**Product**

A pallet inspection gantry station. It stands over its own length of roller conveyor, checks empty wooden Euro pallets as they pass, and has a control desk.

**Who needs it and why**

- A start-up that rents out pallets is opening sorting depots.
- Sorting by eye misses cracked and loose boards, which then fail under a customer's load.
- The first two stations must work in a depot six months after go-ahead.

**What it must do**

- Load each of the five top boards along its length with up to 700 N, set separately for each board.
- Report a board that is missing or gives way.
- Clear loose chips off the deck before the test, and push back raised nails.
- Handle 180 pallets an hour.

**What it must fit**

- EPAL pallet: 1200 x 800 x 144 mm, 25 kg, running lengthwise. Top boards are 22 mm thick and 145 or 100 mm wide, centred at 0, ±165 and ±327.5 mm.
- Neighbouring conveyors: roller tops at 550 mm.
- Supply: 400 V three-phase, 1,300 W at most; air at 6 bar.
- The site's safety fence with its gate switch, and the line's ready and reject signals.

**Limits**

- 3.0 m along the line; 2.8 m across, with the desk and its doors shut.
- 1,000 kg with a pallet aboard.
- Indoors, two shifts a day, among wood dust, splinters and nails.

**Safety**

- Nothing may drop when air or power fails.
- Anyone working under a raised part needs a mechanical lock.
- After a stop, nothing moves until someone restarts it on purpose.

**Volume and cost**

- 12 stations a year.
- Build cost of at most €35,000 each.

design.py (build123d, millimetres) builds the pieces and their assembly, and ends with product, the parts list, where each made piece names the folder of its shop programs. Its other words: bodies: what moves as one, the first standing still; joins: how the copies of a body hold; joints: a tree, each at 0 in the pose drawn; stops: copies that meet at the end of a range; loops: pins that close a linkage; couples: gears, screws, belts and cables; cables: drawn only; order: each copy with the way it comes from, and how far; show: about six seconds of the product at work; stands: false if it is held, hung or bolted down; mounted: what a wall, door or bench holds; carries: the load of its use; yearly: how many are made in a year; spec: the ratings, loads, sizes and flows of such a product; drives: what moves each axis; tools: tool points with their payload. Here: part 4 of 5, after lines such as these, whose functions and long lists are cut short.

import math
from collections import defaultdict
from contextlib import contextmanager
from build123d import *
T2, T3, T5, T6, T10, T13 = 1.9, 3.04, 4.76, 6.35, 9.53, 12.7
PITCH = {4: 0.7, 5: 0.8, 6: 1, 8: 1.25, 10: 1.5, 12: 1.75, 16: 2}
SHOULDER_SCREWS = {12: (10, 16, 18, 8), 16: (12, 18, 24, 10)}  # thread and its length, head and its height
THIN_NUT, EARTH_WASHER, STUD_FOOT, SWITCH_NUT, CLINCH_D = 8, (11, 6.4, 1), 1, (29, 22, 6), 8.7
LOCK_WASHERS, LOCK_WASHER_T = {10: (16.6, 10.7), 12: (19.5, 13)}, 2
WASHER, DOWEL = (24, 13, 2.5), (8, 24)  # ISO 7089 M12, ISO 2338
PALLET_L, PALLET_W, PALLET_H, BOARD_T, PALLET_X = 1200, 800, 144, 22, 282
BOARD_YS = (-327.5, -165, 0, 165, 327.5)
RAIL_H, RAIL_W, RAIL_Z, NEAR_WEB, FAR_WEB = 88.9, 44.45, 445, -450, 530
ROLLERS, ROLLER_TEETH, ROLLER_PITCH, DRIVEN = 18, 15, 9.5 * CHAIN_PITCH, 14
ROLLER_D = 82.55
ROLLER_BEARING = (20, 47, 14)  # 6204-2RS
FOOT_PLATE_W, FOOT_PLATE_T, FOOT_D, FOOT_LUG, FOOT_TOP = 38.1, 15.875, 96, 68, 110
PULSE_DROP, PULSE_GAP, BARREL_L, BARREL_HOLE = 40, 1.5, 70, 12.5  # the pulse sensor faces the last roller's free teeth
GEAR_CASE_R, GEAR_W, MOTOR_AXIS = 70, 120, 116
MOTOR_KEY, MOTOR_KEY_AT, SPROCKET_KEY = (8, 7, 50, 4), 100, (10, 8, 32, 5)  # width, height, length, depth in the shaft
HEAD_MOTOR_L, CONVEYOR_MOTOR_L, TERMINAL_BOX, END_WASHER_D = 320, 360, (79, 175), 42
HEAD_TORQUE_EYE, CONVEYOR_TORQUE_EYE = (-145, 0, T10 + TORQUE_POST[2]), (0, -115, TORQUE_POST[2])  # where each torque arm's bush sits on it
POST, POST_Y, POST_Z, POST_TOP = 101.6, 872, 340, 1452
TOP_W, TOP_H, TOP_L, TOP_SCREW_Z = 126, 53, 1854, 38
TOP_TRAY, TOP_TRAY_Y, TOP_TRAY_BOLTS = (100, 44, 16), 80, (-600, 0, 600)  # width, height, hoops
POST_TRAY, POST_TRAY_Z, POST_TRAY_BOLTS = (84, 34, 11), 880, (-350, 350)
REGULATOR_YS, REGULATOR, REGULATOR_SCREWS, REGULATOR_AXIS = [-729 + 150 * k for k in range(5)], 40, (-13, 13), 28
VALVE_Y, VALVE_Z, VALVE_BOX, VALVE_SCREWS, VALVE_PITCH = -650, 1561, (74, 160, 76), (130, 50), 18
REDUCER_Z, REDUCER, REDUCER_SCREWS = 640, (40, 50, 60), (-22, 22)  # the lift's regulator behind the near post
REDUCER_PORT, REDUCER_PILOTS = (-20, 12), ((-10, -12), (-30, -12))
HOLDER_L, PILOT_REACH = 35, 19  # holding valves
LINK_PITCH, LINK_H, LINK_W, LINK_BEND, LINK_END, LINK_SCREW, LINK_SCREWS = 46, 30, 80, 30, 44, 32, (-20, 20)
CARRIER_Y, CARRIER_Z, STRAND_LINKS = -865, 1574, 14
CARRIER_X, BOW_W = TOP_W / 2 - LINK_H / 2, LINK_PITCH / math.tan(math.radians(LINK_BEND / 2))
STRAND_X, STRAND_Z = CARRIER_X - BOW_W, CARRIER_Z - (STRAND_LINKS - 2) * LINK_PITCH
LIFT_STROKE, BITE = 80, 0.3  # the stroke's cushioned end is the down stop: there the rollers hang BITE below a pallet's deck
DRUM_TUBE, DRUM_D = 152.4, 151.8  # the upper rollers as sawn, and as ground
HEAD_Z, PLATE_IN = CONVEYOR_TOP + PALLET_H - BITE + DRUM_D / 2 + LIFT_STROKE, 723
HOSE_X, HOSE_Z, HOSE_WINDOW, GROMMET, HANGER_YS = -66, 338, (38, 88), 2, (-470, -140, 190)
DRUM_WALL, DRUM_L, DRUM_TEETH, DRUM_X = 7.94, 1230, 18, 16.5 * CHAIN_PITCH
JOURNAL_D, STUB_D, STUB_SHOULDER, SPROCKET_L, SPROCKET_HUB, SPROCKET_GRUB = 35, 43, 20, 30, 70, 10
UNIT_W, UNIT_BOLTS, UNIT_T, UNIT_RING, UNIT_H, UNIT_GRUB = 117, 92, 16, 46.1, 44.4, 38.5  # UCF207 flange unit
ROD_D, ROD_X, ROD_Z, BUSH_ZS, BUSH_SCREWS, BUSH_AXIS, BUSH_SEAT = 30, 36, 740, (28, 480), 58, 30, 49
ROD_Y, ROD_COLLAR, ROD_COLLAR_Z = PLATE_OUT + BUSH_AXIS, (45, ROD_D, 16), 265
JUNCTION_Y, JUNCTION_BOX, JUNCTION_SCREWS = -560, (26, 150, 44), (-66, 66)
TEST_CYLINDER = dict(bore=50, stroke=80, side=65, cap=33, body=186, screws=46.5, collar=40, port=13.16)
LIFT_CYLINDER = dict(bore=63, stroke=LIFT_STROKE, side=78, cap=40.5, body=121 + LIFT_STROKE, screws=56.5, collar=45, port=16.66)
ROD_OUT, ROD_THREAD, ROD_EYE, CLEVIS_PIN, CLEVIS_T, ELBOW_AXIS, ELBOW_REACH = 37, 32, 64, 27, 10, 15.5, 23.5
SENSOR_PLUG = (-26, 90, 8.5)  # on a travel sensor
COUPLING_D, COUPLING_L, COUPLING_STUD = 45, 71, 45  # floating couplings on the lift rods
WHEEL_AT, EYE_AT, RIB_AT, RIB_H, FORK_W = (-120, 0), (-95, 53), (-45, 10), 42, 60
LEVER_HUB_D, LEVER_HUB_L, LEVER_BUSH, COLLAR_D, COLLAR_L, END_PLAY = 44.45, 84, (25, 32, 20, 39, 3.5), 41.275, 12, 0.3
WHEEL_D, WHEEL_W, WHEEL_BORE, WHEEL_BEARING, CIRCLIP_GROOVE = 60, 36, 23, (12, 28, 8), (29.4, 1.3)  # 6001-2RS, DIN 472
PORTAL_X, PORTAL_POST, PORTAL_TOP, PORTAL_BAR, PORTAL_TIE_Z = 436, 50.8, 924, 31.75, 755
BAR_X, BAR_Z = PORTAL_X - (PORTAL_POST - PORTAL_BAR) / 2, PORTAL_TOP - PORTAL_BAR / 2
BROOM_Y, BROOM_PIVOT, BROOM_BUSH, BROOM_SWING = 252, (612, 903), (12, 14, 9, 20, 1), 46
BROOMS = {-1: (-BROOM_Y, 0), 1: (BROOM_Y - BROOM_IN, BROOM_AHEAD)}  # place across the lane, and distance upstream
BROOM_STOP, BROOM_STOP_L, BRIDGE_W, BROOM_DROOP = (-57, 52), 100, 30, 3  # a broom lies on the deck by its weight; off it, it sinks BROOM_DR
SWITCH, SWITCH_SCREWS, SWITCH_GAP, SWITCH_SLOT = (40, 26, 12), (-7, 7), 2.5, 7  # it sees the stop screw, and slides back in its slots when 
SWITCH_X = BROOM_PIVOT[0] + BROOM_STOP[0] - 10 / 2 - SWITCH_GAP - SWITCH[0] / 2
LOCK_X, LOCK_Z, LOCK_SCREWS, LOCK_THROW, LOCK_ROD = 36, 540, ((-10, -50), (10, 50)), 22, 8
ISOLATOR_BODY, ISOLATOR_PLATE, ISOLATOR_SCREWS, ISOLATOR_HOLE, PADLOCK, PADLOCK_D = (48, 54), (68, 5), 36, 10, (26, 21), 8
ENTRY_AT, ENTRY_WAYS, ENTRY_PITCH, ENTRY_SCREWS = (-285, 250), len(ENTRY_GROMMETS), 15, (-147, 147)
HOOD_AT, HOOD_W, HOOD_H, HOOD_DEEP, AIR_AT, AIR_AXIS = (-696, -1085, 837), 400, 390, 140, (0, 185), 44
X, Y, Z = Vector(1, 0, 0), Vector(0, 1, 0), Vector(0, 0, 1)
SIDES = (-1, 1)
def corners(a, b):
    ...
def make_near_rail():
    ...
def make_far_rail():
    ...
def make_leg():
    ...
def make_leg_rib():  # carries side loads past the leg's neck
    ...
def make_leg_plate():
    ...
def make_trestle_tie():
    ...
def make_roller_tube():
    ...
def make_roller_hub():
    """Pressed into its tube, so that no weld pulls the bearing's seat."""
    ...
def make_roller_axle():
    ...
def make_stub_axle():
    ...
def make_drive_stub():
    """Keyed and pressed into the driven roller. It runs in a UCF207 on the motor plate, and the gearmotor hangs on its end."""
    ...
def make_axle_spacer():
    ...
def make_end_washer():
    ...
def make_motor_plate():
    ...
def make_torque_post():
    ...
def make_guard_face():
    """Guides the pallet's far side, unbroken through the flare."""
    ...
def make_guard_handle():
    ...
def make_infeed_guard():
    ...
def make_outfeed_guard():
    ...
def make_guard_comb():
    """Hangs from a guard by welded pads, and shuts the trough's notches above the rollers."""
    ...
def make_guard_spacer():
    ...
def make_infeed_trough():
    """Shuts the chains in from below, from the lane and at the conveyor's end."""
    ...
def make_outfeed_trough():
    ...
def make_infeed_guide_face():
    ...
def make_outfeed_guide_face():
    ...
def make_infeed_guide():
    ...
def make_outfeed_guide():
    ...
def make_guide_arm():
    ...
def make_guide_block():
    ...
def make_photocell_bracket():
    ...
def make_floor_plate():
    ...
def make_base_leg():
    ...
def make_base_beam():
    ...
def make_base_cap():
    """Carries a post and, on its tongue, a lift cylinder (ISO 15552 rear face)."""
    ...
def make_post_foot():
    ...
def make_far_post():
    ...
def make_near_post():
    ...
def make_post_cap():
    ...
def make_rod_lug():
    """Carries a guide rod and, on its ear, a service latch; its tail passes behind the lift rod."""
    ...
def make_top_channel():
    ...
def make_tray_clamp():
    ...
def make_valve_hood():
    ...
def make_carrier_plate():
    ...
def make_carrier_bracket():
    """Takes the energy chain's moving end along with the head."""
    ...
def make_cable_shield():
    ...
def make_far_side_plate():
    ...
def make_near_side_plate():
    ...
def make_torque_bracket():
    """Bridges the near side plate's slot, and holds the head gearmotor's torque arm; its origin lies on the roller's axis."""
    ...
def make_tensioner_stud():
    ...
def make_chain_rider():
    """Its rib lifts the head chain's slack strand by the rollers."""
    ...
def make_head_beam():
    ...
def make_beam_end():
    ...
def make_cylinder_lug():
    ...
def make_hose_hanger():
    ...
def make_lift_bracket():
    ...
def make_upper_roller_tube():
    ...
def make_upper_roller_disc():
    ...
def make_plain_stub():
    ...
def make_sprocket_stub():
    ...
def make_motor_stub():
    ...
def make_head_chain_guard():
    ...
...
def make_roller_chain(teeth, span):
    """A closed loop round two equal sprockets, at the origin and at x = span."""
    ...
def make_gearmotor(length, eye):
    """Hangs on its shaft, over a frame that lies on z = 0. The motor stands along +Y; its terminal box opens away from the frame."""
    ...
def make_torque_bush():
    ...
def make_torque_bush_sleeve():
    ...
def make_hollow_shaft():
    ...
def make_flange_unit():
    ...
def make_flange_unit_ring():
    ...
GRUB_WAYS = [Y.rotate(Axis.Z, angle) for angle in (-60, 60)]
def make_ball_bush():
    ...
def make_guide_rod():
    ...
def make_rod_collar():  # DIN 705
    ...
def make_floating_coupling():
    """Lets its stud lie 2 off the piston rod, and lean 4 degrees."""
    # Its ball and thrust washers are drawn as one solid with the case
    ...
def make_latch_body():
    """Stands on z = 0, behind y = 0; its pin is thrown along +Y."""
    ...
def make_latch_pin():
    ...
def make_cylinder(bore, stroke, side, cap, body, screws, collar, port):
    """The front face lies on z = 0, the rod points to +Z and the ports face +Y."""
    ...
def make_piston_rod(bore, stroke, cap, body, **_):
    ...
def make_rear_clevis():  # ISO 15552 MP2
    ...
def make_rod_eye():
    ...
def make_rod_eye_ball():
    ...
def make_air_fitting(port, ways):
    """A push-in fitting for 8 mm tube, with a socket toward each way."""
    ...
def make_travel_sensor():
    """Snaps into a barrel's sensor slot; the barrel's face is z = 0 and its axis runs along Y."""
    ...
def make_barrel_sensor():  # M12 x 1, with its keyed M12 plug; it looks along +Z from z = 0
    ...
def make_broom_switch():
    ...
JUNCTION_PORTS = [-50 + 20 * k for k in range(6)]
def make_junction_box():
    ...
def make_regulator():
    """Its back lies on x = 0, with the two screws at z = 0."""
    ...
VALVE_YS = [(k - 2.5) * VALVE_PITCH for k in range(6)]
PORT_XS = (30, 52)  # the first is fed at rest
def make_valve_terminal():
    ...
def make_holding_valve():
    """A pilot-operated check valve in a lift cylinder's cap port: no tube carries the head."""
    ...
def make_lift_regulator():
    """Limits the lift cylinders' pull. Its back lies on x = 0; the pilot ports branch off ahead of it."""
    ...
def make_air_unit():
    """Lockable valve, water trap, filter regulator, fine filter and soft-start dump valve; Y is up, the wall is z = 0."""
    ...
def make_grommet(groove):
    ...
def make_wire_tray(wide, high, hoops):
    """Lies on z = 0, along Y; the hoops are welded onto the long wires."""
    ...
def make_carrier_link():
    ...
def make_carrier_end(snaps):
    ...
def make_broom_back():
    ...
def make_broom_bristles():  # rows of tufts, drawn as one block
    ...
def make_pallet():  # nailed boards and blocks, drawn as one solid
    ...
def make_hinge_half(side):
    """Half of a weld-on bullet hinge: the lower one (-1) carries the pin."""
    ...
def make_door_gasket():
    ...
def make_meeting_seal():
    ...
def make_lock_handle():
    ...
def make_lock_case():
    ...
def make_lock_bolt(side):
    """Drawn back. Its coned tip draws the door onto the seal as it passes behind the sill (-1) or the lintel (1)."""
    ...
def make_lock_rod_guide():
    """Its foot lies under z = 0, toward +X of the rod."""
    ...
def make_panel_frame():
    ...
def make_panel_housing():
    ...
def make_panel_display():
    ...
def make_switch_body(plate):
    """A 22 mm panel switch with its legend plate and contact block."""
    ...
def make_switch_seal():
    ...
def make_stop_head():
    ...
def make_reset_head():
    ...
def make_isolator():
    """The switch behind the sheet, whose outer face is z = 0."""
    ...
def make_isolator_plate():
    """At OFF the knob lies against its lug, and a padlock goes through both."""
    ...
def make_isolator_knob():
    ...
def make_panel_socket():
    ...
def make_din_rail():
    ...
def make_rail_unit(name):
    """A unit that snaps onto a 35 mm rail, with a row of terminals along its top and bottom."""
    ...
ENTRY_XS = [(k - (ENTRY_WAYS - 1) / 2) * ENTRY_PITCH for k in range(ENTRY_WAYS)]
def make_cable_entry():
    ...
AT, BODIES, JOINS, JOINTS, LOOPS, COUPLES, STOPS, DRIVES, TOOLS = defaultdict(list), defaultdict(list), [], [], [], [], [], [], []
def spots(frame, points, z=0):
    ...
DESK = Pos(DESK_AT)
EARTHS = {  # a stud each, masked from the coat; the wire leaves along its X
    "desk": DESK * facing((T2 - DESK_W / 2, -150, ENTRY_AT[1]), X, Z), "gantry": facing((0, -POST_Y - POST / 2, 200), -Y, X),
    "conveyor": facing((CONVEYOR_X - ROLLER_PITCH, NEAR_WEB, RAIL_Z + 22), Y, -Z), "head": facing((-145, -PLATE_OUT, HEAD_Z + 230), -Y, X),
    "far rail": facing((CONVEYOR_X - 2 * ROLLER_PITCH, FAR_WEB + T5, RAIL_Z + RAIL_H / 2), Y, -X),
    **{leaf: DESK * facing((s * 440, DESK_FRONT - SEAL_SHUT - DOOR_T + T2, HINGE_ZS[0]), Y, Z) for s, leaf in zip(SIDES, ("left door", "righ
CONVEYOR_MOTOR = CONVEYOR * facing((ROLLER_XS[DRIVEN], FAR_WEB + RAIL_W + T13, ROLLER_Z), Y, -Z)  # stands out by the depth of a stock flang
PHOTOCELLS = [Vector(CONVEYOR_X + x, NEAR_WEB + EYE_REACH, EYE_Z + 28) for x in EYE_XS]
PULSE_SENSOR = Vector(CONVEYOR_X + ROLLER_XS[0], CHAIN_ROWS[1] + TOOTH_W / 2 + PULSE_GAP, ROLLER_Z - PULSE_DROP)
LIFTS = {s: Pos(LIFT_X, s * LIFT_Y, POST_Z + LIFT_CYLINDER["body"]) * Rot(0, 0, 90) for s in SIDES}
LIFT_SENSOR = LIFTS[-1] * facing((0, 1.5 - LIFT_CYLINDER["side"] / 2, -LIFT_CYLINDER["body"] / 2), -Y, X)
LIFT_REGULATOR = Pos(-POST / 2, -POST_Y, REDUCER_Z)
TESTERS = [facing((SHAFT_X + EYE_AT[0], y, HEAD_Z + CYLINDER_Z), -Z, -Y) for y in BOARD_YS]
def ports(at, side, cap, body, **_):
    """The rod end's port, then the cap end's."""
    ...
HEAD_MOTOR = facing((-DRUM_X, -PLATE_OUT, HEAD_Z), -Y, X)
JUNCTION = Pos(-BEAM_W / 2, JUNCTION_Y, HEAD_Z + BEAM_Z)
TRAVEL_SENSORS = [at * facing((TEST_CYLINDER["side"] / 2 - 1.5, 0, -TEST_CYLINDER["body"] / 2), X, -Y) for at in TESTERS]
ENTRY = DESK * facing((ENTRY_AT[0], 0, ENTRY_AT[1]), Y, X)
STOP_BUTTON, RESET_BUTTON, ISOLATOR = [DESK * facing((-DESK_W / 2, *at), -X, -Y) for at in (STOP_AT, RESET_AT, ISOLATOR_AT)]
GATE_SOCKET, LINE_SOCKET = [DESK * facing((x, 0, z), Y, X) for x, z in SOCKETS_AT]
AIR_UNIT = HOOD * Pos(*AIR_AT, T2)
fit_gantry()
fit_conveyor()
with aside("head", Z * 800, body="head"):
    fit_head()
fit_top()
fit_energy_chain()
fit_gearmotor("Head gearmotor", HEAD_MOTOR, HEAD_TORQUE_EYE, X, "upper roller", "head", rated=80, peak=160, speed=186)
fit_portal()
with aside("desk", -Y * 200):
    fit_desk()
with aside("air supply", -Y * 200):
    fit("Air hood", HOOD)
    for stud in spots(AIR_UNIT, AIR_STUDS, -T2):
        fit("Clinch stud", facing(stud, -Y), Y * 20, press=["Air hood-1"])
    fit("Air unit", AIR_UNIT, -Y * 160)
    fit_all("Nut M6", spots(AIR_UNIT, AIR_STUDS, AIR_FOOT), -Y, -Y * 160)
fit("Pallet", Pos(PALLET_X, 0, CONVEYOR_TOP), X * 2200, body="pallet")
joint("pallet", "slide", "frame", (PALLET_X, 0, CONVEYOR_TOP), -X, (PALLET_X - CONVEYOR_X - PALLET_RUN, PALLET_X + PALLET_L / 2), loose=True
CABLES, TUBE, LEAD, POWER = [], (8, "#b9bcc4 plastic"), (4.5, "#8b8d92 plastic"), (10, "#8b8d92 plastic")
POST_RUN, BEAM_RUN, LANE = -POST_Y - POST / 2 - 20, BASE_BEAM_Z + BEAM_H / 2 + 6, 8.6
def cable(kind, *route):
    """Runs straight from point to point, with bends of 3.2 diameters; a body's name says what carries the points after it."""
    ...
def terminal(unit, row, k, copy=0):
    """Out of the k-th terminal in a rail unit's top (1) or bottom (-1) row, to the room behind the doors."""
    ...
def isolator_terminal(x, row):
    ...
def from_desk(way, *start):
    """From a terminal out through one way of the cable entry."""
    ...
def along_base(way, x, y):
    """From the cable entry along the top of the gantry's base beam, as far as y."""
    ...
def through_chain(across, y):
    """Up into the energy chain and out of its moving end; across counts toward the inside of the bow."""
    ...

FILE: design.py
def into_head(across, y, rise_y, z):
    """From the energy chain's end, up beside the post, to the side plate's window."""
    low = STRAND_Z - LINK_END - 40
    return [(STRAND_X + across, y, low), (HOSE_X - across, rise_y, low), (HOSE_X - across, rise_y, z)]


def valve_port(port, y, z):
    return [(PORT_XS[port] - TOP_W / 2, VALVE_Y + y, level) for level in (VALVE_Z + 12, z)]


def lay_lift_lines(deck):
    def down_post(port, z):
        x = -20 + 10 * port
        return [*valve_port(port, VALVE_YS[0], deck), (x, POST_RUN, deck), (x, POST_RUN, z + 130), (x, POST_RUN - 45, z + 60)]

    rod_ends, cap_ends = zip(*[ports(LIFTS[s], **LIFT_CYLINDER) for s in SIDES])
    lower, lift = [[p - X * reach for p in ends] for ends, reach in ((rod_ends, ELBOW_AXIS), (cap_ends, HOLDER_L + ELBOW_AXIS))]
    below, above = spots(LIFT_REGULATOR, [(*REDUCER_PORT, s * (REDUCER[2] / 2 - 12)) for s in SIDES])
    z = above.Z + 55
    cable(TUBE, *down_post(1, z), (above.X, POST_RUN - 45, z), (above.X, above.Y, z), above)
    cable(TUBE, below, (below.X, below.Y, lower[0].Z), lower[0] - Y * 37, lower[0] - Y * 10)
    x, z = lift[0].X, lift[0].Z + 40
    cable(TUBE, *down_post(0, z), (x, POST_RUN - 45, z), (x, -POST_Y, z), lift[0] - Y * 37, lift[0] - Y * 10)
    for (near, far), lane, bend in ((lower, -28, 680), (lift, -18, 700)):
        cable(TUBE, near + Y * 10, (near.X, -bend, near.Z), (lane, -bend, BEAM_RUN), (lane, bend, BEAM_RUN), (far.X, bend, far.Z), far - Y * 10)
    near, far = [p + Vector(-HOLDER_L / 2, 0, PILOT_REACH - 10) for p in cap_ends]
    first, second = spots(LIFT_REGULATOR, REDUCER_PILOTS, 12 - REDUCER[2] / 2)
    pilot, z, lane, bend = (4, TUBE[1]), near.Z + 60, -35, 660
    cable(pilot, first, (first.X, first.Y, z), (near.X, near.Y, z), near)
    cable(pilot, second, (second.X, second.Y, z), (x, -bend, z), (lane, -bend, BEAM_RUN), (lane, bend, BEAM_RUN), (far.X, bend, z), (far.X, far.Y, z), far)


def lay_air_lines():
    level, deck, end = POST_TOP + TOP_SCREW_Z + REGULATOR_AXIS, POST_TOP + 26, 12 - VALVE_BOX[1] / 2
    outlet, bend, drop = spots(AIR_UNIT, [(112, 0, AIR_AXIS), (170, 0, AIR_AXIS), (170, -AIR_AT[1] - 40, AIR_AXIS)])
    cable((12, TUBE[1]), outlet, bend, drop, (-32, POST_RUN - 95, drop.Z), (-32, POST_RUN, drop.Z), (-32, POST_RUN, deck), *valve_port(0, end, deck)[::-1])
    lay_lift_lines(deck + 12)
    for k, (at, valve, regulator) in enumerate(zip(TESTERS, VALVE_YS[1:], REGULATOR_YS)):
        lower, upper = [p - X * ELBOW_AXIS for p in ports(at, **TEST_CYLINDER)]
        y, rise, z, barrel = CARRIER_Y + 29 - LANE * k, -775 - LANE * k, HEAD_Z + HOSE_Z + LANE * (k - 2), f"cylinder {k + 1}"
        inlet, outlet = [Vector(TOP_W / 2 - 2, regulator + s * REGULATOR / 4, level) for s in SIDES]
        cable(TUBE, *valve_port(1, valve, level + LANE * (k - 2)), inlet - X * 70, inlet)
        cable(TUBE, outlet, outlet - X * 42, (20 - LANE * k, outlet.Y - 55, deck + 12), (CARRIER_X + LANE / 2, y, deck + 12), *through_chain(-LANE / 2, y),
              *into_head(-LANE / 2, y, rise, z), (HOSE_X + LANE / 2, upper.Y - 110, z), barrel, upper - Y * 50, upper - Y * 10)
        cable(TUBE, *valve_port(0, valve, deck), (CARRIER_X - LANE / 2, y, deck), *through_chain(LANE / 2, y), *into_head(LANE / 2, y, rise, z),
              (HOSE_X - LANE / 2, lower.Y, z), barrel, (HOSE_X - LANE / 2, lower.Y, lower.Z + 95), lower + Z * 45, lower + Z * 10)

def lay_cables():
    deck, up_post = POST_TOP + 26, lambda x, z: [(x, POST_RUN, POST_Z - 10), (x, POST_RUN, z)]
    sockets = spots(JUNCTION, [(-JUNCTION_BOX[0] / 2, y) for y in JUNCTION_PORTS], -JUNCTION_BOX[2] / 2 - 8)
    gland = [(TERMINAL_BOX[0], TERMINAL_BOX[1] - drop, MOTOR_AXIS) for drop in (95, 53)]
    level = HEAD_Z + HOSE_Z + 29
    coil = spots(AIR_UNIT, [(185, -AIR_AT[1] - 40, 24), (185, 120, 24), (100, 120, AIR_AXIS), (100, 75, AIR_AXIS)])
    cable(LEAD, *from_desk(0, "Safety relay", -1, 0), (-80, POST_RUN - 85, ENTRY_AT[1]), (-80, POST_RUN - 85, coil[0].Z), *coil)
    cable((9, LEAD[1]), *from_desk(1, "Controller", -1, 0), *up_post(2, deck), *valve_port(1, 12 - VALVE_BOX[1] / 2, deck)[::-1])
    y = CARRIER_Y - 15
    cable((7, LEAD[1]), *from_desk(2, "Controller", -1, 1), *up_post(16, deck - 12), (CARRIER_X, y, deck + 34), *through_chain(0, y),
          *into_head(0, y, -820, level), (sockets[0].X, sockets[0].Y, level), sockets[0])
    y = CARRIER_Y - 27
    cable(POWER, *from_desk(3, "Inverter", -1, 1), *up_post(29, deck - 12), (CARRIER_X, y, deck + 34), *through_chain(0, y),
          (STRAND_X, y, HEAD_Z + gland[0][1]), *spots(HEAD_MOTOR, gland))
    for k, (at, socket) in enumerate(zip(TRAVEL_SENSORS, sockets[:0:-1])):
        plug, x = (at * Pos(SENSOR_PLUG)).position, HOSE_X + 5 * (2 - k)
        cable(LEAD, f"cylinder {k + 1}", plug, (plug.X, plug.Y, level), "head", (x, plug.Y, level), (x, socket.Y, level), socket)
    for way, s in zip((4, 5), SIDES):
        (y, ahead), side, z = BROOMS[s], s * (POST_Y - 32), PORTAL_TOP + SWITCH[2] / 2
        start = along_base(way, 26, 790) if s > 0 else [(ENTRY.position.X + ENTRY_XS[way], -790, ENTRY_AT[1])]
        cable(LEAD, *from_desk(way, "Controller", -1, way), *start, (100, s * 790, POST_Z - 30), (100, side, PORTAL_TIE_Z), (PORTAL_X + 12, side, PORTAL_TIE_Z),
              (PORTAL_X + 12, side, BAR_Z), (PORTAL_X + 12, y + s * 90, BAR_Z), (PORTAL_X + 36, y + s * 45, z), (PORTAL_X + 36, y, z), (SWITCH_X + ahead - SWITCH[0] / 2 - 8, y, z))
    x, y, z = PULSE_SENSOR + Y * BARREL_L
    cable(LEAD, *from_desk(6, "Controller", -1, 6), *along_base(6, 0, y + 25), (0, y + 25, z), (x, y + 25, z), (x, y, z))
    y, ends = FAR_WEB + RAIL_W + 30, spots(CONVEYOR_MOTOR, gland)
    cable(POWER, *from_desk(7, "Inverter", -1, 1, 1), *along_base(7, 13, y), (13, y, RAIL_Z - 25), (ends[0].X - 150, y, RAIL_Z - 25), ends[0] - Z * 90, *ends)
    for way, x, at in zip((8, 9, 10), (31, 20.6, -9), PHOTOCELLS):
        y, plug = NEAR_WEB + 15, at - Z * BARREL_L
        cable(LEAD, *from_desk(way, "Controller", -1, way), *along_base(way, x, y), (x, y, plug.Z + 12), (at.X, y, plug.Z + 12), plug - Z * 35, plug)
    x, plug = ENTRY.position.X + ENTRY_XS[11], (LIFT_SENSOR * Pos(SENSOR_PLUG)).position
    cable(LEAD, *from_desk(11, "Controller", -1, 11), (x, plug.Y, ENTRY_AT[1]), (x, plug.Y, plug.Z + 30), plug + Z * 30, plug)

    wire, mains = (3, "dark blue plastic"), spots(ENTRY, [(ENTRY_XS[-1], ENTRY_AT[1] - 6, 60), (ENTRY_XS[-1], 0, 60), (ENTRY_XS[-1], 0, -280)])
    cable(POWER, *mains, *isolator_terminal(0, -1)[::-1])
    cable(POWER, *isolator_terminal(0, 1), *terminal("Breaker", 1, 1)[::-1])
    for at, depth, end in ((STOP_BUTTON, 47, ("Safety relay", 1, 1)), (GATE_SOCKET, 12, ("Safety relay", -1, 3)),
                           (RESET_BUTTON, 47, ("Safety relay", 1, 2)), (LINE_SOCKET, 12, ("Controller", -1, 12))):
        cable(LEAD, *spots(at, [(0, 0, -depth), (0, 0, -170)]), *terminal(*end)[::-1])
    cable((7, LEAD[1]), *spots(DESK * ON_PANEL, [(0, 0, -55), (0, 0, -130)]), *terminal("Controller", 1, 4)[::-1])
    for kind, start, end in (((6, "black plastic"), ("Breaker", -1, 0), ("Contactor", 1, 0)), ((6, "black plastic"), ("Contactor", -1, 0), ("Contactor", 1, 1, 1)),
                             ((6, "black plastic"), ("Contactor", -1, 0, 1), ("Inverter", 1, 0)), ((6, "black plastic"), ("Contactor", -1, 2, 1), ("Inverter", 1, 0, 1)),
                             ((6, "black plastic"), ("Breaker", -1, 3), ("Power supply", -1, 0)), (wire, ("Power supply", 1, 0), ("Terminal row", 1, 2)),
                             (wire, ("Terminal row", 1, 4), ("Controller", 1, 0)), (wire, ("Terminal row", 1, 5), ("Safety relay", 1, 0)),
                             (wire, ("Safety relay", -1, 1), ("Contactor", 1, 2)), (wire, ("Safety relay", -1, 2), ("Contactor", 1, 2, 1)),  # a contact for each coil
                             (wire, ("Safety relay", -1, 4), ("Contactor", 1, 1)), (wire, ("Contactor", -1, 1), ("Contactor", -1, 1, 1)),  # feedback loop
                             (wire, ("Contactor", 1, 0, 1), ("Safety relay", -1, 5)),
                             (wire, ("Safety relay", 1, 4), ("Controller", 1, 13)), (wire, ("Controller", 1, 15), ("Safety relay", 1, 5)),  # stop status; air on
                             (wire, ("Controller", -1, 13), ("Inverter", 1, 3)), (wire, ("Controller", -1, 15), ("Inverter", 1, 3, 1))):
        cable(kind, *terminal(*start), *terminal(*end)[::-1])


def lay_earth_wires():
    green, deck, y, low, lane = (4, "green plastic"), POST_TOP + 26, CARRIER_Y - 15, STRAND_Z - LINK_END - 40, 5.8
    lug = {name: spots(at, [(x, 0) for x in (50, 14)], STUD_FOOT + EARTH_WASHER[2] + 2.5) for name, at in EARTHS.items()}
    gantry, conveyor, far, head = [lug[name][0] for name in ("gantry", "conveyor", "far rail", "head")]
    cable(green, *isolator_terminal(-18, -1), *terminal("Terminal row", 1, 11)[::-1])  # from the unswitched terminal that takes the supply's earth
    for k, end in enumerate((("Power supply", -1, 2), ("Inverter", 1, 1), ("Inverter", 1, 1, 1)), 6):
        cable(green, *terminal("Terminal row", 1, k), *terminal(*end)[::-1])
    x, beyond = 35.5, FAR_WEB + RAIL_W + 15
    cable(green, *from_desk(15, "Terminal row", 1, 9), *along_base(15, x, beyond), (x, beyond, far.Z), *lug["far rail"])
    cable(green, *terminal("Terminal row", -1, 10), lug["desk"][0] + X * 100, *lug["desk"])
    cable(green, *from_desk(12, "Terminal row", -1, 7), gantry + X * 100, *lug["gantry"])
    cable(green, *from_desk(13, "Terminal row", -1, 8), *along_base(13, 5, conveyor.Y), (5, conveyor.Y, conveyor.Z), *lug["conveyor"])
    cable(green, *from_desk(14, "Terminal row", -1, 9), (9.5, POST_RUN, POST_Z - 10), (9.5, POST_RUN, deck - 12), (CARRIER_X - lane, y, deck + 34), *through_chain(lane, y),
          (STRAND_X + lane, y, low), (head.X, head.Y - 50, low), head - Y * 50, *lug["head"])
    for s, leaf, k in zip(SIDES, ("left door", "right door"), (6, 11)):  # each hangs in a loop that lets its door swing
        start = lug[leaf][0]
        cable(green, *terminal("Terminal row", -1, k), start + Vector(-s * 60, 90, -120), leaf, start + Y * 50, *lug[leaf])


lay_air_lines()
lay_cables()
lay_earth_wires()


# ---------------------------------------------------------------- parts list
def made(finish, *names, material="mild steel S235"):
    return {name: {"folder": name.lower().replace(" ", "_"), "material": material, "finish": finish} for name in names}


def bought(name, material, finish, grams, *threads, **more):
    return {"bought": name, "material": material, "finish": finish, "grams": grams, "threads": sum(threads, []), **more}


def threads(d, points, way, length, pitch=None, male=False):
    return [{"male": male, "d": d, "pitch": pitch or PITCH[d], "from": list(Vector(p)), "to": list(Vector(p) + way * length)} for p in points]


def air_cylinder(kind, size, newtons, grams):
    name = f"ISO 15552 air cylinder {size['bore']} x {size['stroke']}, magnetic piston, {newtons} N at 6 bar"
    square = corners(size["screws"], size["screws"])
    return {kind + " cylinder": bought(name, ALUMINIUM, CYAN, grams[0], threads(8, square, -Z, 16), threads(8, spots(Pos(), square, -size["body"]), Z, 16),
                                       threads(size["port"], ports(Pos(), **size), -Y, 10, PIPE_PITCH)),
            kind + " rod": bought(name, STEEL, CYAN, grams[1], threads(16, [(0, 0, ROD_OUT)], Z, ROD_THREAD, 1.5, male=True))}


def gearmotor(piece, name, finish, grams):
    return {piece: bought(name, ALUMINIUM, finish, grams), piece + " shaft": bought(name, STEEL, "steel", 2400)}


def air_fitting(name, size, grams):
    return bought(name + ", 8 mm tube, swivelling, 10 bar", "brass C360", CYAN, grams, threads(size["port"], [(0, 0, 0)], -Z, 7, PIPE_PITCH, male=True))


def barrel_sensor(name):
    return bought(name + ", M12 x 1, 24 V 0.5 W, PNP, M12 plug", "brass C360", "nickel", 25, threads(12, [(0, 0, 0)], -Z, 50, 1, male=True))


def panel_switch(name, body, grip, colours):
    return {body: bought(name, "PA6", colours[0], 60, threads(22, [(0, 0, 0)], -Z, 13, 1.5, male=True)), grip: bought(name, "PA6", colours[1], 15)}


STEEL, ALUMINIUM, PIPE_PITCH = "steel C45", "aluminium 6061-T6", 1.337
CYAN, WHITE, GREY_BLUE, ZINC = "#19e6e6 paint", "#ecebe9 paint", "#9a9db4 paint", "zinc steel"
ENERGY_CHAIN = "energy chain, 24 x 68 inside, pitch 46, 21 links, end brackets with brass M5 inserts"
FLANGE_UNIT, ROD_END = "four-bolt flange ball bearing unit, bore 35, 92 bolt square, blue housing", "rod end, female M16 x 1.5, bore 16, ISO 8139"
BROOM, HINGE, LOCK = "hall broom head 500, beech back, PVC bristles", "lift-off barrel hinge 12 x 60 for welding", "two-point cabinet rod lock, 22 throw"
RUBBER_BUSH, SERVICE_LATCH = "bonded rubber bush 25 x 24 with steel sleeve 10 x 16 x 28", "barrel latch, pin 16, 22 throw, detents at both ends, 5 kN"
ISOLATOR_HANDLE = "red and yellow rotary handle for a main switch, padlockable in OFF, front 68 x 68"
TOUCH_PANEL = "touch panel 9 inch, 24 V 10 W, clip-in"
PIECES = {
    **made(WHITE, "Near rail", "Far rail", "Leg", "Leg rib", "Leg plate", "Trestle tie", "Motor plate", "Infeed guard", "Outfeed guard", "Guard comb", "Guard spacer", "Infeed trough", "Outfeed trough",
           "Infeed guide", "Outfeed guide", "Infeed guide face", "Outfeed guide face", "Guide arm", "Guide block", "Photocell bracket", "Roller tube", "Roller hub",
           "Guard face", "Guard handle"),
    **made(GREY_BLUE, "Floor plate", "Base leg", "Base beam", "Base cap", "Post foot", "Near post", "Far post", "Post cap", "Rod lug", "Top channel",
           "Valve hood", "Carrier plate", "Carrier bracket", "Cable shield", "Near side plate", "Far side plate", "Head beam", "Beam end", "Cylinder lug",
           "Hose hanger", "Lift bracket", "Head chain guard", "Chain guard floor", "Shaft block", "Shaft arm", "Arm end", "Portal bar", "Portal gusset", "Arm clamp", "Back clamp",
           "Broom arm", "Long broom arm", "Broom cheek", "Broom sole", "Air hood", "Broom bridge", "Torque bracket"),
    **made("#74758a paint", "Portal post", "Portal cap", "Portal plate", "Portal tie", "Tie end"),
    **made("#6c6c76 paint", "Lever cheek", "Lever rib", "Lever hub"),
    **made("#7d7f73 paint", "Upper roller tube", "Upper roller disc"),
    **made("#7d7f73 paint", "Plain stub", "Sprocket stub", "Motor stub", material="structural steel S355"),
    **made("#8a837b paint", "Plinth post", "Long plinth panel", "Short plinth panel", "Desk shell", "Desk top", "Left desk side", "Right desk side", "Left door", "Right door"),
    **made(ZINC, "End washer", "Mounting plate", "Tray clamp", "Post sleeve", "Torque post"),
    **made(ZINC, "Roller axle", "Stub axle", "Axle spacer", "Set collar", "Wheel spacer", "Eye spacer", "Tensioner stud", material="free-cutting steel 11SMnPb30"),
    **made(ZINC, "Test wheel", "Drive stub", material=STEEL),
    **made("chrome", "Lever shaft", material=STEEL),
    **made("black plastic", "Chain rider", material="acetal (POM)"),
    **{name: {"bought": f"{standard} {name.split()[-1]}"} for kind, standard in (
        ("Bolt M", "ISO4017"), ("Screw M", "ISO4762"), ("Set screw M", "ISO4026"), ("Nut M", "ISO4032"), ("Lock nut M", "ISO7040"),
        ("Inner ring", "BEARING"), ("Outer ring", "BEARING")) for name in AT if name.startswith(kind)},
    "Foot nut": {"bought": "ISO4035 M16"}, "Rod nut": {"bought": "ISO4035 M16x1.5"}, "Sensor nut": {"bought": "ISO4035 M12x1"},
    "Set bolt nut": {"bought": "ISO4035 M8"}, "Stop nut": {"bought": "ISO4035 M10"}, "Clinch stud": {"bought": "STUD M6x16"},
    "Washer M12": {"bought": "ISO7089 M12"}, "Dowel": {"bought": "ISO2338 8x24"},
    "Axle bolt": bought("serrated hex flange bolt M10 x 20, class 8.8, zinc plated, DIN 6921", STEEL, ZINC, 27.6, threads(10, [(0, 0, 0)], -Z, 20, male=True)),
    "Clinch nut": {"bought": "CLINCH M6"}, "Standoff": {"bought": "STANDOFF M6x20"}, "Broom screw": {"bought": "TAPPING 4.2x19"},
    **{piece: bought(name + " weld stud M6 x 10", "mild steel S235", "copper", 3, threads(6, [(0, 0, STUD_FOOT)], Z, 10, male=True))
       for piece, name in (("Earth stud", "flanged earthing"), ("Weld stud", "flanged"))},
    "Earth washer": bought("serrated lock washer M6, DIN 6798", "spring steel", ZINC, 0.5),
    "Earth lug": bought("crimp ring lug M6 for 6 mm2", "copper", "copper", 2),
    **{f"Lock washer M{d}": bought(f"wedge lock washer pair M{d}", "stainless steel 316", "stainless steel", grams) for d, grams in zip(LOCK_WASHERS, (2, 2.6))},
    "Circlip": bought("internal circlip DIN472 28 x 1.2", "spring steel", "blackened steel", 2, flexible=True),
    **{f"Shoulder screw {d}": bought(f"socket shoulder bolt, shoulder {d} f9 x {FORK_W}, thread M{thread}, class 12.9", "alloy steel 42CrMo4", ZINC, grams,
                                     threads(thread, [(0, 0, -FORK_W)], -Z, tail, male=True))
       for (d, (thread, tail, *_)), grams in zip(SHOULDER_SCREWS.items(), (76, 140))},
    "Motor key": bought("round-ended shaft key 8 x 7 x 50", STEEL, "steel", 21),
    "Sprocket key": bought("round-ended shaft key 10 x 8 x 32", STEEL, "steel", 19),
    "Lever bush": bought("flanged sintered bush 25 x 32 x 20, flange 39 x 3.5", "sintered bronze", "bronze", 50),
    "Lug bush": bought("steel-backed PTFE plain bush 12 x 14 x 30", "steel DC01", "steel", 9),
    "Plate grommet": bought("oval rubber edge grommet 34 x 84, groove 13", "rubber EPDM", "black rubber", 10),
    "Hanger grommet": bought("oval rubber edge grommet 34 x 84, groove 6.5", "rubber EPDM", "black rubber", 7),
    "Broom bush": bought("flanged plain bush 12 x 14 x 9, flange 20, plastic", "acetal (POM)", "dark grey plastic", 1),
    "Levelling foot": bought("levelling foot M16, 96 base with anchor lug, 20 kN", STEEL, WHITE, 1200, threads(16, [(0, 0, 34)], Z, FOOT_TOP - 34, male=True)),
    "Sprocket head": bought("weld-in twin sprocket head 10B-1, 15 teeth, for a 6204", "mild steel S235", "blackened steel", 1200),
    "Keyed sprocket head": bought("weld-in twin sprocket head 10B-1, 15 teeth, bore 35 with keyway", "mild steel S235", "blackened steel", 1400),
    "Upper sprocket": bought("sprocket 10B-1, 18 teeth, bore 35 with keyway", STEEL, "blackened steel", 850, threads(8, [(0, JOURNAL_D / 2, SPROCKET_GRUB)], Y, (SPROCKET_HUB - JOURNAL_D) / 2)),
    "Roller chain": bought("roller chain 10B-1, 34 links with connecting link", STEEL, "blackened steel", 510),
    "Upper chain": bought("roller chain 10B-1, 84 links with connecting link", STEEL, "blackened steel", 1260),
    **gearmotor("Conveyor gearmotor", "bevel gear motor 400 V 550 W, 24:1, 57 rpm, 75 N m, hollow shaft 30, torque arm, plug", WHITE, 14600),
    **gearmotor("Head gearmotor", "bevel gear motor 400 V 370 W, 44:1, 31 rpm, 80 N m, hollow shaft 30, torque arm, plug", "#e01414 paint", 12600),
    "Torque bush": bought(RUBBER_BUSH, "rubber NBR", "black rubber", 9), "Torque bush sleeve": bought(RUBBER_BUSH, STEEL, ZINC, 26),
    "Flange unit": bought(FLANGE_UNIT, "cast iron", "#1616d8 paint", 1284),
    "Flange unit ring": bought(FLANGE_UNIT, "bearing steel 100Cr6", "steel", 216,
                               *[threads(8, [way * JOURNAL_D / 2 + Z * UNIT_GRUB], way, (UNIT_RING - JOURNAL_D) / 2) for way in GRUB_WAYS]),
    "Ball bush": bought("housed linear ball bush 30, block 78 x 72 x 59.5, 1570 N", ALUMINIUM, "aluminium", 735),
    "Guide rod": bought("linear shaft 30 h6 x 712, hardened, ends tapped M12", "hardened shaft steel", "chrome", 3900, threads(12, [(0, 0, 0), (0, 0, POST_TOP - ROD_Z - 30)], Z, 30)),
    **air_cylinder("Test", TEST_CYLINDER, 1178, (1135, 615)),
    **air_cylinder("Lift", LIFT_CYLINDER, 1870, (1560, 620)),
    "Floating coupling": bought("floating coupling for a piston rod, M16 x 1.5, 2 mm and 4 degrees of play, 10 kN", STEEL, ZINC, 600,
                                threads(16, [(0, 0, 0)], Z, ROD_THREAD, 1.5), threads(16, [(0, 0, COUPLING_L)], Z, COUPLING_STUD, 1.5, male=True)),
    "Rod collar": bought("shaft collar 30 x 45 x 16, DIN 705 A", "mild steel S235", ZINC, 105, threads(8, [(ROD_D / 2, 0, ROD_COLLAR[2] / 2)], X, (ROD_COLLAR[0] - ROD_D) / 2)),
    "Latch body": bought(SERVICE_LATCH, STEEL, ZINC, 330), "Latch pin": bought(SERVICE_LATCH, STEEL, ZINC, 135),
    "Rear clevis": bought("rear clevis ISO 15552 MP2, bore 50", ALUMINIUM, CYAN, 150),
    "Rod eye": bought(ROD_END, STEEL, CYAN, 157, threads(16, [(0, 0, ROD_EYE)], -Z, 28, 1.5)),
    "Rod eye ball": bought(ROD_END, "bearing steel 100Cr6", "chrome", 53),
    "Test elbow": air_fitting("push-in throttle elbow G1/4", TEST_CYLINDER, 22),
    "Lift elbow": air_fitting("push-in throttle elbow G3/8", LIFT_CYLINDER, 32),
    "Lift tee": air_fitting("push-in throttle tee G3/8", LIFT_CYLINDER, 38),
    "Holding valve": bought("screw-in pilot-operated check valve G3/8, 4 mm push-in pilot, 10 bar", ALUMINIUM, CYAN, 60,
                            threads(LIFT_CYLINDER["port"], [(0, 0, 0)], -Z, 7, PIPE_PITCH, male=True), threads(LIFT_CYLINDER["port"], [(0, 0, HOLDER_L)], -Z, 10, PIPE_PITCH)),
    "Lift regulator": bought("relieving pressure regulator locked at 3.5 bar, with gauge, return flow and two inlet branches, 8 mm push-in", ALUMINIUM, CYAN, 300),
    "Regulator": bought("pressure regulator 0.5 to 8 bar with gauge and return flow, 8 mm push-in", ALUMINIUM, CYAN, 260),
    "Valve terminal": bought("valve terminal, six spring-return 5/2 solenoid valves 24 V 1 W, multipole plug", ALUMINIUM, CYAN, 1400,
                             threads(5, [(0, y, VALVE_BOX[2] / 2 + z) for y, z in corners(*VALVE_SCREWS)], X, 10)),
    "Air unit": bought("air service unit G1/2: lockable valve, filters, regulator, dump valve 24 V 3 W", ALUMINIUM, CYAN, 2600),
    "Travel sensor": bought("cylinder position sensor 100 mm, 24 V 0.6 W, 4 to 20 mA, clip-in", "PA6", CYAN, 70),
    "Photocell": barrel_sensor("diffuse photocell"), "Pulse sensor": barrel_sensor("inductive sensor, flush, range 4 mm"),
    "Broom switch": bought("inductive sensor 40 x 26 x 12, 4 mm, 24 V 0.3 W, M8 plug", "PA6", CYAN, 25),
    "Junction box": bought("sensor junction box, six M12 sockets, 24 V", "PA6", "dark grey plastic", 180),
    "Top tray": bought("wire mesh cable tray 100 x 44 x 1530", "mild steel S235", "#55565c paint", 1190),
    "Post tray": bought("wire mesh cable tray 84 x 34 x 1030", "mild steel S235", "#55565c paint", 760),
    "Carrier link": bought(ENERGY_CHAIN, "PA6-GF30", "black plastic", 40),
    **dict.fromkeys(("Fixed carrier end", "Pivoting carrier end"),
                    bought(ENERGY_CHAIN, "PA6-GF30", "black plastic", 40, threads(5, [(LINK_SCREW, -LINK_H / 2, z) for z in LINK_SCREWS], Y, 6))),
    "Broom back": bought(BROOM, "beech", "beech", 320), "Broom bristles": bought(BROOM, "PVC", "#7c1c22 plastic", 250),
    "Pallet": bought("Euro pallet EPAL 1, 1200 x 800", "spruce", "spruce", 25000, prop=True),
    "Hinge pin": bought(HINGE, "mild steel S235", "#8a837b paint", 32), "Hinge socket": bought(HINGE, "mild steel S235", "#8a837b paint", 19),
    "Door gasket": bought("self-adhesive EPDM foam strip 12 x 6", "foam", "dark grey rubber", 40),
    "Meeting seal": bought("self-adhesive EPDM foam strip 10 x 6", "foam", "dark grey rubber", 6),
    "Lock handle": bought("cabinet swing handle with key cylinder", "zinc", "#8a837b paint", 220, threads(5, LOCK_SCREWS, Z, 10)),
    "Lock case": bought(LOCK, "zinc", ZINC, 200), "Lower lock bolt": bought(LOCK, STEEL, ZINC, 125), "Upper lock bolt": bought(LOCK, STEEL, ZINC, 105),
    "Lock rod guide": bought("cabinet lock rod guide for an 8 rod, stud fixing", "zinc", ZINC, 60),
    "Panel housing": bought(TOUCH_PANEL, "PC", "black plastic", 1500), "Panel frame": bought(TOUCH_PANEL, ALUMINIUM, "#dcdad6 paint", 250),
    "Panel display": bought(TOUCH_PANEL, "glass", "white plastic", 120),
    **panel_switch("emergency stop switch 22 mm with 60 legend plate, 2 NC, 24 V", "Stop button", "Stop head", ("yellow plastic", "red plastic")),
    **panel_switch("push button switch 22 mm with 40 legend plate, spring return, 1 NO, 24 V", "Reset button", "Reset head", ("black plastic", "blue plastic")),
    "Isolator": bought("main isolator switch for rear mounting, 3 poles, neutral and earth terminals, 400 V 16 A", "PA6", "dark grey plastic", 130,
                       threads(4, spots(Pos(), corners(ISOLATOR_SCREWS, ISOLATOR_SCREWS), -T2), -Z, 15)),
    "Isolator plate": bought(ISOLATOR_HANDLE, "PA6", "yellow plastic", 30), "Isolator knob": bought(ISOLATOR_HANDLE, "PA6", "red plastic", 18),
    "Panel socket": bought("sealed M12 panel socket, 8 poles, 24 V 2 A", "brass C360", "nickel", 22, threads(12, [(0, 0, 0)], -Z, 12, 1, male=True)),
    "Switch seal": bought("flat rubber sealing washer 28 x 34 x 1", "rubber EPDM", "black rubber", 0.4),
    "Switch nut": bought("panel nut M22 x 1.5", "PA6", "black plastic", 2, threads(22, [(0, 0, 0)], Z, SWITCH_NUT[2], 1.5)),
    "DIN rail": bought("top-hat rail EN 60715 35 x 7.5 x 800", "steel DC01", ZINC, 290),
    "Cable entry": bought("split cable entry frame with 18 strain-relief grommets, IP54", "PA6", "black plastic", 110, threads(5, [(x, 0) for x in ENTRY_SCREWS], Z, 12)),
    **{piece: bought(name + ", for a 35 mm rail", "PC", "light grey plastic", grams) for piece, name, grams in (
        ("Breaker", "circuit breaker, 4 poles, 400 V C10", 480), ("Power supply", "power supply 230 V to 24 V 5 A", 600),
        ("Controller", "PLC 24 V 12 W, 14 inputs, 14 outputs, 8 analogue inputs", 900),
        ("Safety relay", "safety relay 24 V 4 W, two-channel stop and gate inputs, monitored manual reset, feedback loop, 3 safety contacts, 1 signal contact", 450),
        ("Terminal row", "terminal blocks, 6 ways for 24 V and 6 earth ways, 24 A", 300), ("Contactor", "contactor 400 V 9 A, coil 24 V 4 W, NC mirror contact", 330),
        ("Inverter", "frequency inverter 400 V 2.2 A", 1000))},
}


def copies(name, piece):
    return [at * piece for at in AT[name]]


if __name__ == "__main__":
    assembly = Compound(children=[
        *copies("Near rail", make_near_rail()),  # Near rail
        *copies("Far rail", make_far_rail()),  # Far rail
        *copies("Leg", make_leg()),  # Leg
        *copies("Leg rib", make_leg_rib()),  # Leg rib
        *copies("Leg plate", make_leg_plate()),  # Leg plate
        *copies("Trestle tie", make_trestle_tie()),  # Trestle tie
        *copies("Motor plate", make_motor_plate()),  # Motor plate
        *copies("Infeed guard", make_infeed_guard()),  # Infeed guard
        *copies("Outfeed guard", make_outfeed_guard()),  # Outfeed guard
        *copies("Guard comb", make_guard_comb()),  # Guard comb
        *copies("Guard spacer", make_guard_spacer()),  # Guard spacer
        *copies("Infeed trough", make_infeed_trough()),  # Infeed trough
        *copies("Outfeed trough", make_outfeed_trough()),  # Outfeed trough
        *copies("Infeed guide", make_infeed_guide()),  # Infeed guide
        *copies("Outfeed guide", make_outfeed_guide()),  # Outfeed guide
        *copies("Infeed guide face", make_infeed_guide_face()),  # Infeed guide face
        *copies("Outfeed guide face", make_outfeed_guide_face()),  # Outfeed guide face
        *copies("Guide arm", make_guide_arm()),  # Guide arm
        *copies("Guide block", make_guide_block()),  # Guide block
        *copies("Photocell bracket", make_photocell_bracket()),  # Photocell bracket
        *copies("Roller tube", make_roller_tube()),  # Roller tube
        *copies("Roller hub", make_roller_hub()),  # Roller hub
        *copies("Guard face", make_guard_face()),  # Guard face
        *copies("Guard handle", make_guard_handle()),  # Guard handle
        *copies("Floor plate", make_floor_plate()),  # Floor plate
        *copies("Base leg", make_base_leg()),  # Base leg
        *copies("Base beam", make_base_beam()),  # Base beam
        *copies("Base cap", make_base_cap()),  # Base cap
        *copies("Post foot", make_post_foot()),  # Post foot
        *copies("Near post", make_near_post()),  # Near post
        *copies("Far post", make_far_post()),  # Far post
        *copies("Post cap", make_post_cap()),  # Post cap
        *copies("Rod lug", make_rod_lug()),  # Rod lug
        *copies("Top channel", make_top_channel()),  # Top channel
        *copies("Valve hood", make_valve_hood()),  # Valve hood
        *copies("Carrier plate", make_carrier_plate()),  # Carrier plate
        *copies("Carrier bracket", make_carrier_bracket()),  # Carrier bracket
        *copies("Cable shield", make_cable_shield()),  # Cable shield
        *copies("Near side plate", make_near_side_plate()),  # Near side plate
        *copies("Far side plate", make_far_side_plate()),  # Far side plate
        *copies("Head beam", make_head_beam()),  # Head beam
        *copies("Beam end", make_beam_end()),  # Beam end
        *copies("Cylinder lug", make_cylinder_lug()),  # Cylinder lug
        *copies("Hose hanger", make_hose_hanger()),  # Hose hanger
        *copies("Lift bracket", make_lift_bracket()),  # Lift bracket
        *copies("Head chain guard", make_head_chain_guard()),  # Head chain guard
        *copies("Chain guard floor", make_chain_guard_floor()),  # Chain guard floor
        *copies("Shaft block", make_shaft_block()),  # Shaft block
        *copies("Shaft arm", make_shaft_arm()),  # Shaft arm
        *copies("Arm end", make_arm_end()),  # Arm end
        *copies("Portal bar", make_portal_bar()),  # Portal bar
        *copies("Portal gusset", make_portal_gusset()),  # Portal gusset
        *copies("Arm clamp", make_arm_clamp()),  # Arm clamp
        *copies("Back clamp", make_back_clamp()),  # Back clamp
        *copies("Broom arm", make_broom_arm()),  # Broom arm
        *copies("Long broom arm", make_long_broom_arm()),  # Long broom arm
        *copies("Broom cheek", make_broom_cheek()),  # Broom cheek
        *copies("Broom sole", make_broom_sole()),  # Broom sole
        *copies("Air hood", make_air_hood()),  # Air hood
        *copies("Broom bridge", make_broom_bridge()),  # Broom bridge
        *copies("Torque bracket", make_torque_bracket()),  # Torque bracket
        *copies("Portal post", make_portal_post()),  # Portal post
        *copies("Portal cap", make_portal_cap()),  # Portal cap
        *copies("Portal plate", make_portal_plate()),  # Portal plate
        *copies("Portal tie", make_portal_tie()),  # Portal tie
        *copies("Tie end", make_tie_end()),  # Tie end
        *copies("Lever cheek", make_lever_cheek()),  # Lever cheek
        *copies("Lever rib", make_lever_rib()),  # Lever rib
        *copies("Lever hub", make_lever_hub()),  # Lever hub
        *copies("Upper roller tube", make_upper_roller_tube()),  # Upper roller tube
        *copies("Upper roller disc", make_upper_roller_disc()),  # Upper roller disc
        *copies("Plain stub", make_plain_stub()),  # Plain stub
        *copies("Sprocket stub", make_sprocket_stub()),  # Sprocket stub
        *copies("Motor stub", make_motor_stub()),  # Motor stub
        *copies("Plinth post", make_plinth_post()),  # Plinth post
        *copies("Long plinth panel", make_long_plinth_panel()),  # Long plinth panel
        *copies("Short plinth panel", make_short_plinth_panel()),  # Short plinth panel
        *copies("Desk shell", make_desk_shell()),  # Desk shell
        *copies("Desk top", make_desk_top()),  # Desk top
        *copies("Left desk side", make_left_desk_side()),  # Left desk side
        *copies("Right desk side", make_right_desk_side()),  # Right desk side
        *copies("Left door", make_left_door()),  # Left door
        *copies("Right door", make_right_door()),  # Right door
        *copies("End washer", make_end_washer()),  # End washer
        *copies("Mounting plate", make_mounting_plate()),  # Mounting plate
        *copies("Tray clamp", make_tray_clamp()),  # Tray clamp
        *copies("Post sleeve", make_post_sleeve()),  # Post sleeve
        *copies("Torque post", make_torque_post()),  # Torque post
        *copies("Roller axle", make_roller_axle()),  # Roller axle
        *copies("Stub axle", make_stub_axle()),  # Stub axle
        *copies("Axle spacer", make_axle_spacer()),  # Axle spacer
        *copies("Set collar", make_set_collar()),  # Set collar
        *copies("Wheel spacer", make_wheel_spacer()),  # Wheel spacer
        *copies("Eye spacer", make_eye_spacer()),  # Eye spacer
        *copies("Tensioner stud", make_tensioner_stud()),  # Tensioner stud
        *copies("Test wheel", make_test_wheel()),  # Test wheel
        *copies("Drive stub", make_drive_stub()),  # Drive stub
        *copies("Lever shaft", make_lever_shaft()),  # Lever shaft
        *copies("Chain rider", make_chain_rider()),  # Chain rider
        *copies("Bolt M12x25", make_bolt(12, 25)),  # Bolt M12x25
        *copies("Bolt M8x20", make_bolt(8, 20)),  # Bolt M8x20
        *copies("Bolt M10x20", make_bolt(10, 20)),  # Bolt M10x20
        *copies("Bolt M10x25", make_bolt(10, 25)),  # Bolt M10x25
        *copies("Bolt M10x35", make_bolt(10, 35)),  # Bolt M10x35
        *copies("Bolt M10x70", make_bolt(10, 70)),  # Bolt M10x70
        *copies("Bolt M10x100", make_bolt(10, BROOM_STOP_L)),  # Bolt M10x100
        *copies("Bolt M8x70", make_bolt(8, 70)),  # Bolt M8x70
        *copies("Bolt M8x65", make_bolt(8, 65)),  # Bolt M8x65
        *copies("Bolt M8x16", make_bolt(8, 16)),  # Bolt M8x16
        *copies("Bolt M12x30", make_bolt(12, 30)),  # Bolt M12x30
        *copies("Bolt M8x60", make_bolt(8, 60)),  # Bolt M8x60
        *copies("Screw M8x25", make_screw(8, 25)),  # Screw M8x25
        *copies("Screw M4x45", make_screw(4, 45)),  # Screw M4x45
        *copies("Screw M4x10", make_screw(4, 10)),  # Screw M4x10
        *copies("Screw M4x8", make_screw(4, 8)),  # Screw M4x8
        *copies("Screw M6x60", make_screw(6, 60)),  # Screw M6x60
        *copies("Screw M4x20", make_screw(4, 20)),  # Screw M4x20
        *copies("Screw M6x20", make_screw(6, 20)),  # Screw M6x20
        *copies("Screw M6x12", make_screw(6, 12)),  # Screw M6x12
        *copies("Screw M6x16", make_screw(6, 16)),  # Screw M6x16
        *copies("Screw M5x12", make_screw(5, 12)),  # Screw M5x12
        *copies("Screw M5x8", make_screw(5, 8)),  # Screw M5x8
        *copies("Screw M6x50", make_screw(6, 50)),  # Screw M6x50
        *copies("Set screw M8x16", make_set_screw(8, 16)),  # Set screw M8x16
        *copies("Set screw M6x8", make_set_screw(6, 8)),  # Set screw M6x8
        *copies("Set screw M8x8", make_set_screw(8, 8)),  # Set screw M8x8
        *copies("Nut M6", make_nut(6, 5.2)),  # Nut M6
        *copies("Nut M8", make_nut(8, 6.8)),  # Nut M8
        *copies("Nut M4", make_nut(4, 3.2)),  # Nut M4
        *copies("Lock nut M10", make_nut(10, 8.4, 3)),  # Lock nut M10
        *copies("Lock nut M12", make_nut(12, 10.8, 3.6)),  # Lock nut M12
        *copies("Inner ring 6204", make_inner_ring(*ROLLER_BEARING)),  # Inner ring 6204
        *copies("Inner ring 6001", make_inner_ring(*WHEEL_BEARING)),  # Inner ring 6001
        *copies("Outer ring 6204", make_outer_ring(*ROLLER_BEARING)),  # Outer ring 6204
        *copies("Outer ring 6001", make_outer_ring(*WHEEL_BEARING)),  # Outer ring 6001
        *copies("Foot nut", make_nut(16, THIN_NUT)),  # Foot nut
        *copies("Rod nut", make_nut(16, THIN_NUT)),  # Rod nut
        *copies("Sensor nut", make_nut(12, 6)),  # Sensor nut
        *copies("Set bolt nut", make_nut(8, 4)),  # Set bolt nut
        *copies("Stop nut", make_nut(10, 5)),  # Stop nut
        *copies("Washer M12", make_washer(*WASHER)),  # Washer M12
        *copies("Dowel", make_dowel()),  # Dowel
        *copies("Axle bolt", make_axle_bolt()),  # Axle bolt
        *copies("Clinch stud", make_clinch_stud()),  # Clinch stud
        *copies("Clinch nut", make_clinch_nut()),  # Clinch nut
        *copies("Standoff", make_standoff()),  # Standoff
        *copies("Broom screw", make_broom_screw()),  # Broom screw
        *copies("Earth stud", make_earth_stud()),  # Earth stud
        *copies("Weld stud", make_earth_stud()),  # Weld stud
        *copies("Earth washer", make_washer(*EARTH_WASHER)),  # Earth washer
        *copies("Earth lug", make_earth_lug()),  # Earth lug
        *copies("Lock washer M10", make_washer(*LOCK_WASHERS[10], LOCK_WASHER_T)),  # Lock washer M10
        *copies("Lock washer M12", make_washer(*LOCK_WASHERS[12], LOCK_WASHER_T)),  # Lock washer M12
        *copies("Circlip", make_circlip()),  # Circlip
        *copies("Shoulder screw 12", make_shoulder_screw(12, *SHOULDER_SCREWS[12])),  # Shoulder screw 12
        *copies("Shoulder screw 16", make_shoulder_screw(16, *SHOULDER_SCREWS[16])),  # Shoulder screw 16
        *copies("Motor key", make_key(*MOTOR_KEY)),  # Motor key
        *copies("Sprocket key", make_key(*SPROCKET_KEY)),  # Sprocket key

        *copies("Lever bush", make_flanged_bush(*LEVER_BUSH)),  # Lever bush
        *copies("Lug bush", make_lug_bush()),  # Lug bush
        *copies("Plate grommet", make_grommet(T13)),  # Plate grommet
        *copies("Hanger grommet", make_grommet(T6)),  # Hanger grommet
        *copies("Broom bush", make_flanged_bush(*BROOM_BUSH)),  # Broom bush
        *copies("Levelling foot", make_levelling_foot()),  # Levelling foot
        *copies("Sprocket head", make_sprocket_head(False)),  # Sprocket head
        *copies("Keyed sprocket head", make_sprocket_head(True)),  # Keyed sprocket head
        *copies("Upper sprocket", make_upper_sprocket()),  # Upper sprocket
        *copies("Roller chain", make_roller_chain(ROLLER_TEETH, ROLLER_PITCH)),  # Roller chain
        *copies("Upper chain", make_roller_chain(DRUM_TEETH, 2 * DRUM_X)),  # Upper chain
        *copies("Conveyor gearmotor", make_gearmotor(CONVEYOR_MOTOR_L, CONVEYOR_TORQUE_EYE)),  # Conveyor gearmotor
        *copies("Conveyor gearmotor shaft", make_hollow_shaft()),  # Conveyor gearmotor shaft
        *copies("Head gearmotor", make_gearmotor(HEAD_MOTOR_L, HEAD_TORQUE_EYE)),  # Head gearmotor
        *copies("Head gearmotor shaft", make_hollow_shaft()),  # Head gearmotor shaft
        *copies("Torque bush", make_torque_bush()),  # Torque bush
        *copies("Torque bush sleeve", make_torque_bush_sleeve()),  # Torque bush sleeve
        *copies("Flange unit", make_flange_unit()),  # Flange unit
        *copies("Flange unit ring", make_flange_unit_ring()),  # Flange unit ring
        *copies("Ball bush", make_ball_bush()),  # Ball bush
        *copies("Guide rod", make_guide_rod()),  # Guide rod
        *copies("Test cylinder", make_cylinder(**TEST_CYLINDER)),  # Test cylinder
        *copies("Test rod", make_piston_rod(**TEST_CYLINDER)),  # Test rod
        *copies("Lift cylinder", make_cylinder(**LIFT_CYLINDER)),  # Lift cylinder
        *copies("Lift rod", make_piston_rod(**LIFT_CYLINDER)),  # Lift rod
        *copies("Floating coupling", make_floating_coupling()),  # Floating coupling
        *copies("Rod collar", make_rod_collar()),  # Rod collar
        *copies("Latch body", make_latch_body()),  # Latch body
        *copies("Latch pin", make_latch_pin()),  # Latch pin
        *copies("Rear clevis", make_rear_clevis()),  # Rear clevis
        *copies("Rod eye", make_rod_eye()),  # Rod eye
        *copies("Rod eye ball", make_rod_eye_ball()),  # Rod eye ball
        *copies("Test elbow", make_air_fitting(TEST_CYLINDER["port"], [X])),  # Test elbow
        *copies("Lift elbow", make_air_fitting(LIFT_CYLINDER["port"], [X])),  # Lift elbow
        *copies("Lift tee", make_air_fitting(LIFT_CYLINDER["port"], [X, -X])),  # Lift tee
        *copies("Holding valve", make_holding_valve()),  # Holding valve
        *copies("Lift regulator", make_lift_regulator()),  # Lift regulator
        *copies("Regulator", make_regulator()),  # Regulator
        *copies("Valve terminal", make_valve_terminal()),  # Valve terminal
        *copies("Air unit", make_air_unit()),  # Air unit
        *copies("Travel sensor", make_travel_sensor()),  # Travel sensor
        *copies("Photocell", make_barrel_sensor()),  # Photocell
        *copies("Pulse sensor", make_barrel_sensor()),  # Pulse sensor
        *copies("Broom switch", make_broom_switch()),  # Broom switch
        *copies("Junction box", make_junction_box()),  # Junction box
        *copies("Top tray", make_wire_tray(*TOP_TRAY)),  # Top tray
        *copies("Post tray", make_wire_tray(*POST_TRAY)),  # Post tray
        *copies("Carrier link", make_carrier_link()),  # Carrier link
        *copies("Fixed carrier end", make_carrier_end(True)),  # Fixed carrier end
        *copies("Pivoting carrier end", make_carrier_end(False)),  # Pivoting carrier end
        *copies("Broom back", make_broom_back()),  # Broom back
        *copies("Broom bristles", make_broom_bristles()),  # Broom bristles
        *copies("Pallet", make_pallet()),  # Pallet
        *copies("Hinge pin", make_hinge_half(-1)),  # Hinge pin
        *copies("Hinge socket", make_hinge_half(1)),  # Hinge socket
        *copies("Door gasket", make_door_gasket()),  # Door gasket
        *copies("Meeting seal", make_meeting_seal()),  # Meeting seal
        *copies("Lock handle", make_lock_handle()),  # Lock handle
        *copies("Lock case", make_lock_case()),  # Lock case
        *copies("Lower lock bolt", make_lock_bolt(-1)),  # Lower lock bolt
        *copies("Upper lock bolt", make_lock_bolt(1)),  # Upper lock bolt
        *copies("Lock rod guide", make_lock_rod_guide()),  # Lock rod guide
        *copies("Panel housing", make_panel_housing()),  # Panel housing
        *copies("Panel frame", make_panel_frame()),  # Panel frame
        *copies("Panel display", make_panel_display()),  # Panel display
        *copies("Stop button", make_switch_body(60)),  # Stop button
        *copies("Stop head", make_stop_head()),  # Stop head
        *copies("Reset button", make_switch_body(40)),  # Reset button
        *copies("Reset head", make_reset_head()),  # Reset head
        *copies("Isolator", make_isolator()),  # Isolator
        *copies("Isolator plate", make_isolator_plate()),  # Isolator plate
        *copies("Isolator knob", make_isolator_knob()),  # Isolator knob
        *copies("Panel socket", make_panel_socket()),  # Panel socket
        *copies("Switch seal", make_switch_seal()),  # Switch seal
        *copies("Switch nut", make_switch_nut()),  # Switch nut
        *copies("DIN rail", make_din_rail()),  # DIN rail
        *copies("Cable entry", make_cable_entry()),  # Cable entry
        *copies("Breaker", make_rail_unit("Breaker")),  # Breaker
        *copies("Power supply", make_rail_unit("Power supply")),  # Power supply
        *copies("Controller", make_rail_unit("Controller")),  # Controller
        *copies("Safety relay", make_rail_unit("Safety relay")),  # Safety relay
        *copies("Terminal row", make_rail_unit("Terminal row")),  # Terminal row
        *copies("Contactor", make_rail_unit("Contactor")),  # Contactor
        *copies("Inverter", make_rail_unit("Inverter")),  # Inverter
    ])

PRESSES = [f"press {n + 1}" for n in range(len(BOARD_YS))]
ON_DECK, PRESS_STROKE = BITE - LIFT_STROKE, 40
NOSE, TAIL = [PALLET_X + s * (PALLET_L - WHEEL_D) / 2 for s in SIDES]  # the pallet's travel with either end under the wheels


def feed(mm):
    rolling = {"conveyor": ROLLER_D, "upper roller": DRUM_D, **{f"wheel {n + 1}": WHEEL_D for n in range(len(BOARD_YS))}}
    return {"pallet": mm, **{name: math.degrees(2 * mm / d) for name, d in rolling.items()}}


product = {
    "name": "Pallet inspection gantry station",
    "yearly": 12,
    "pieces": PIECES,
    "bodies": dict(BODIES),
    "joins": JOINS,
    "joints": JOINTS,
    "stops": STOPS,
    "loops": LOOPS,
    "couples": COUPLES,
    "drives": DRIVES,
    "tools": TOOLS,
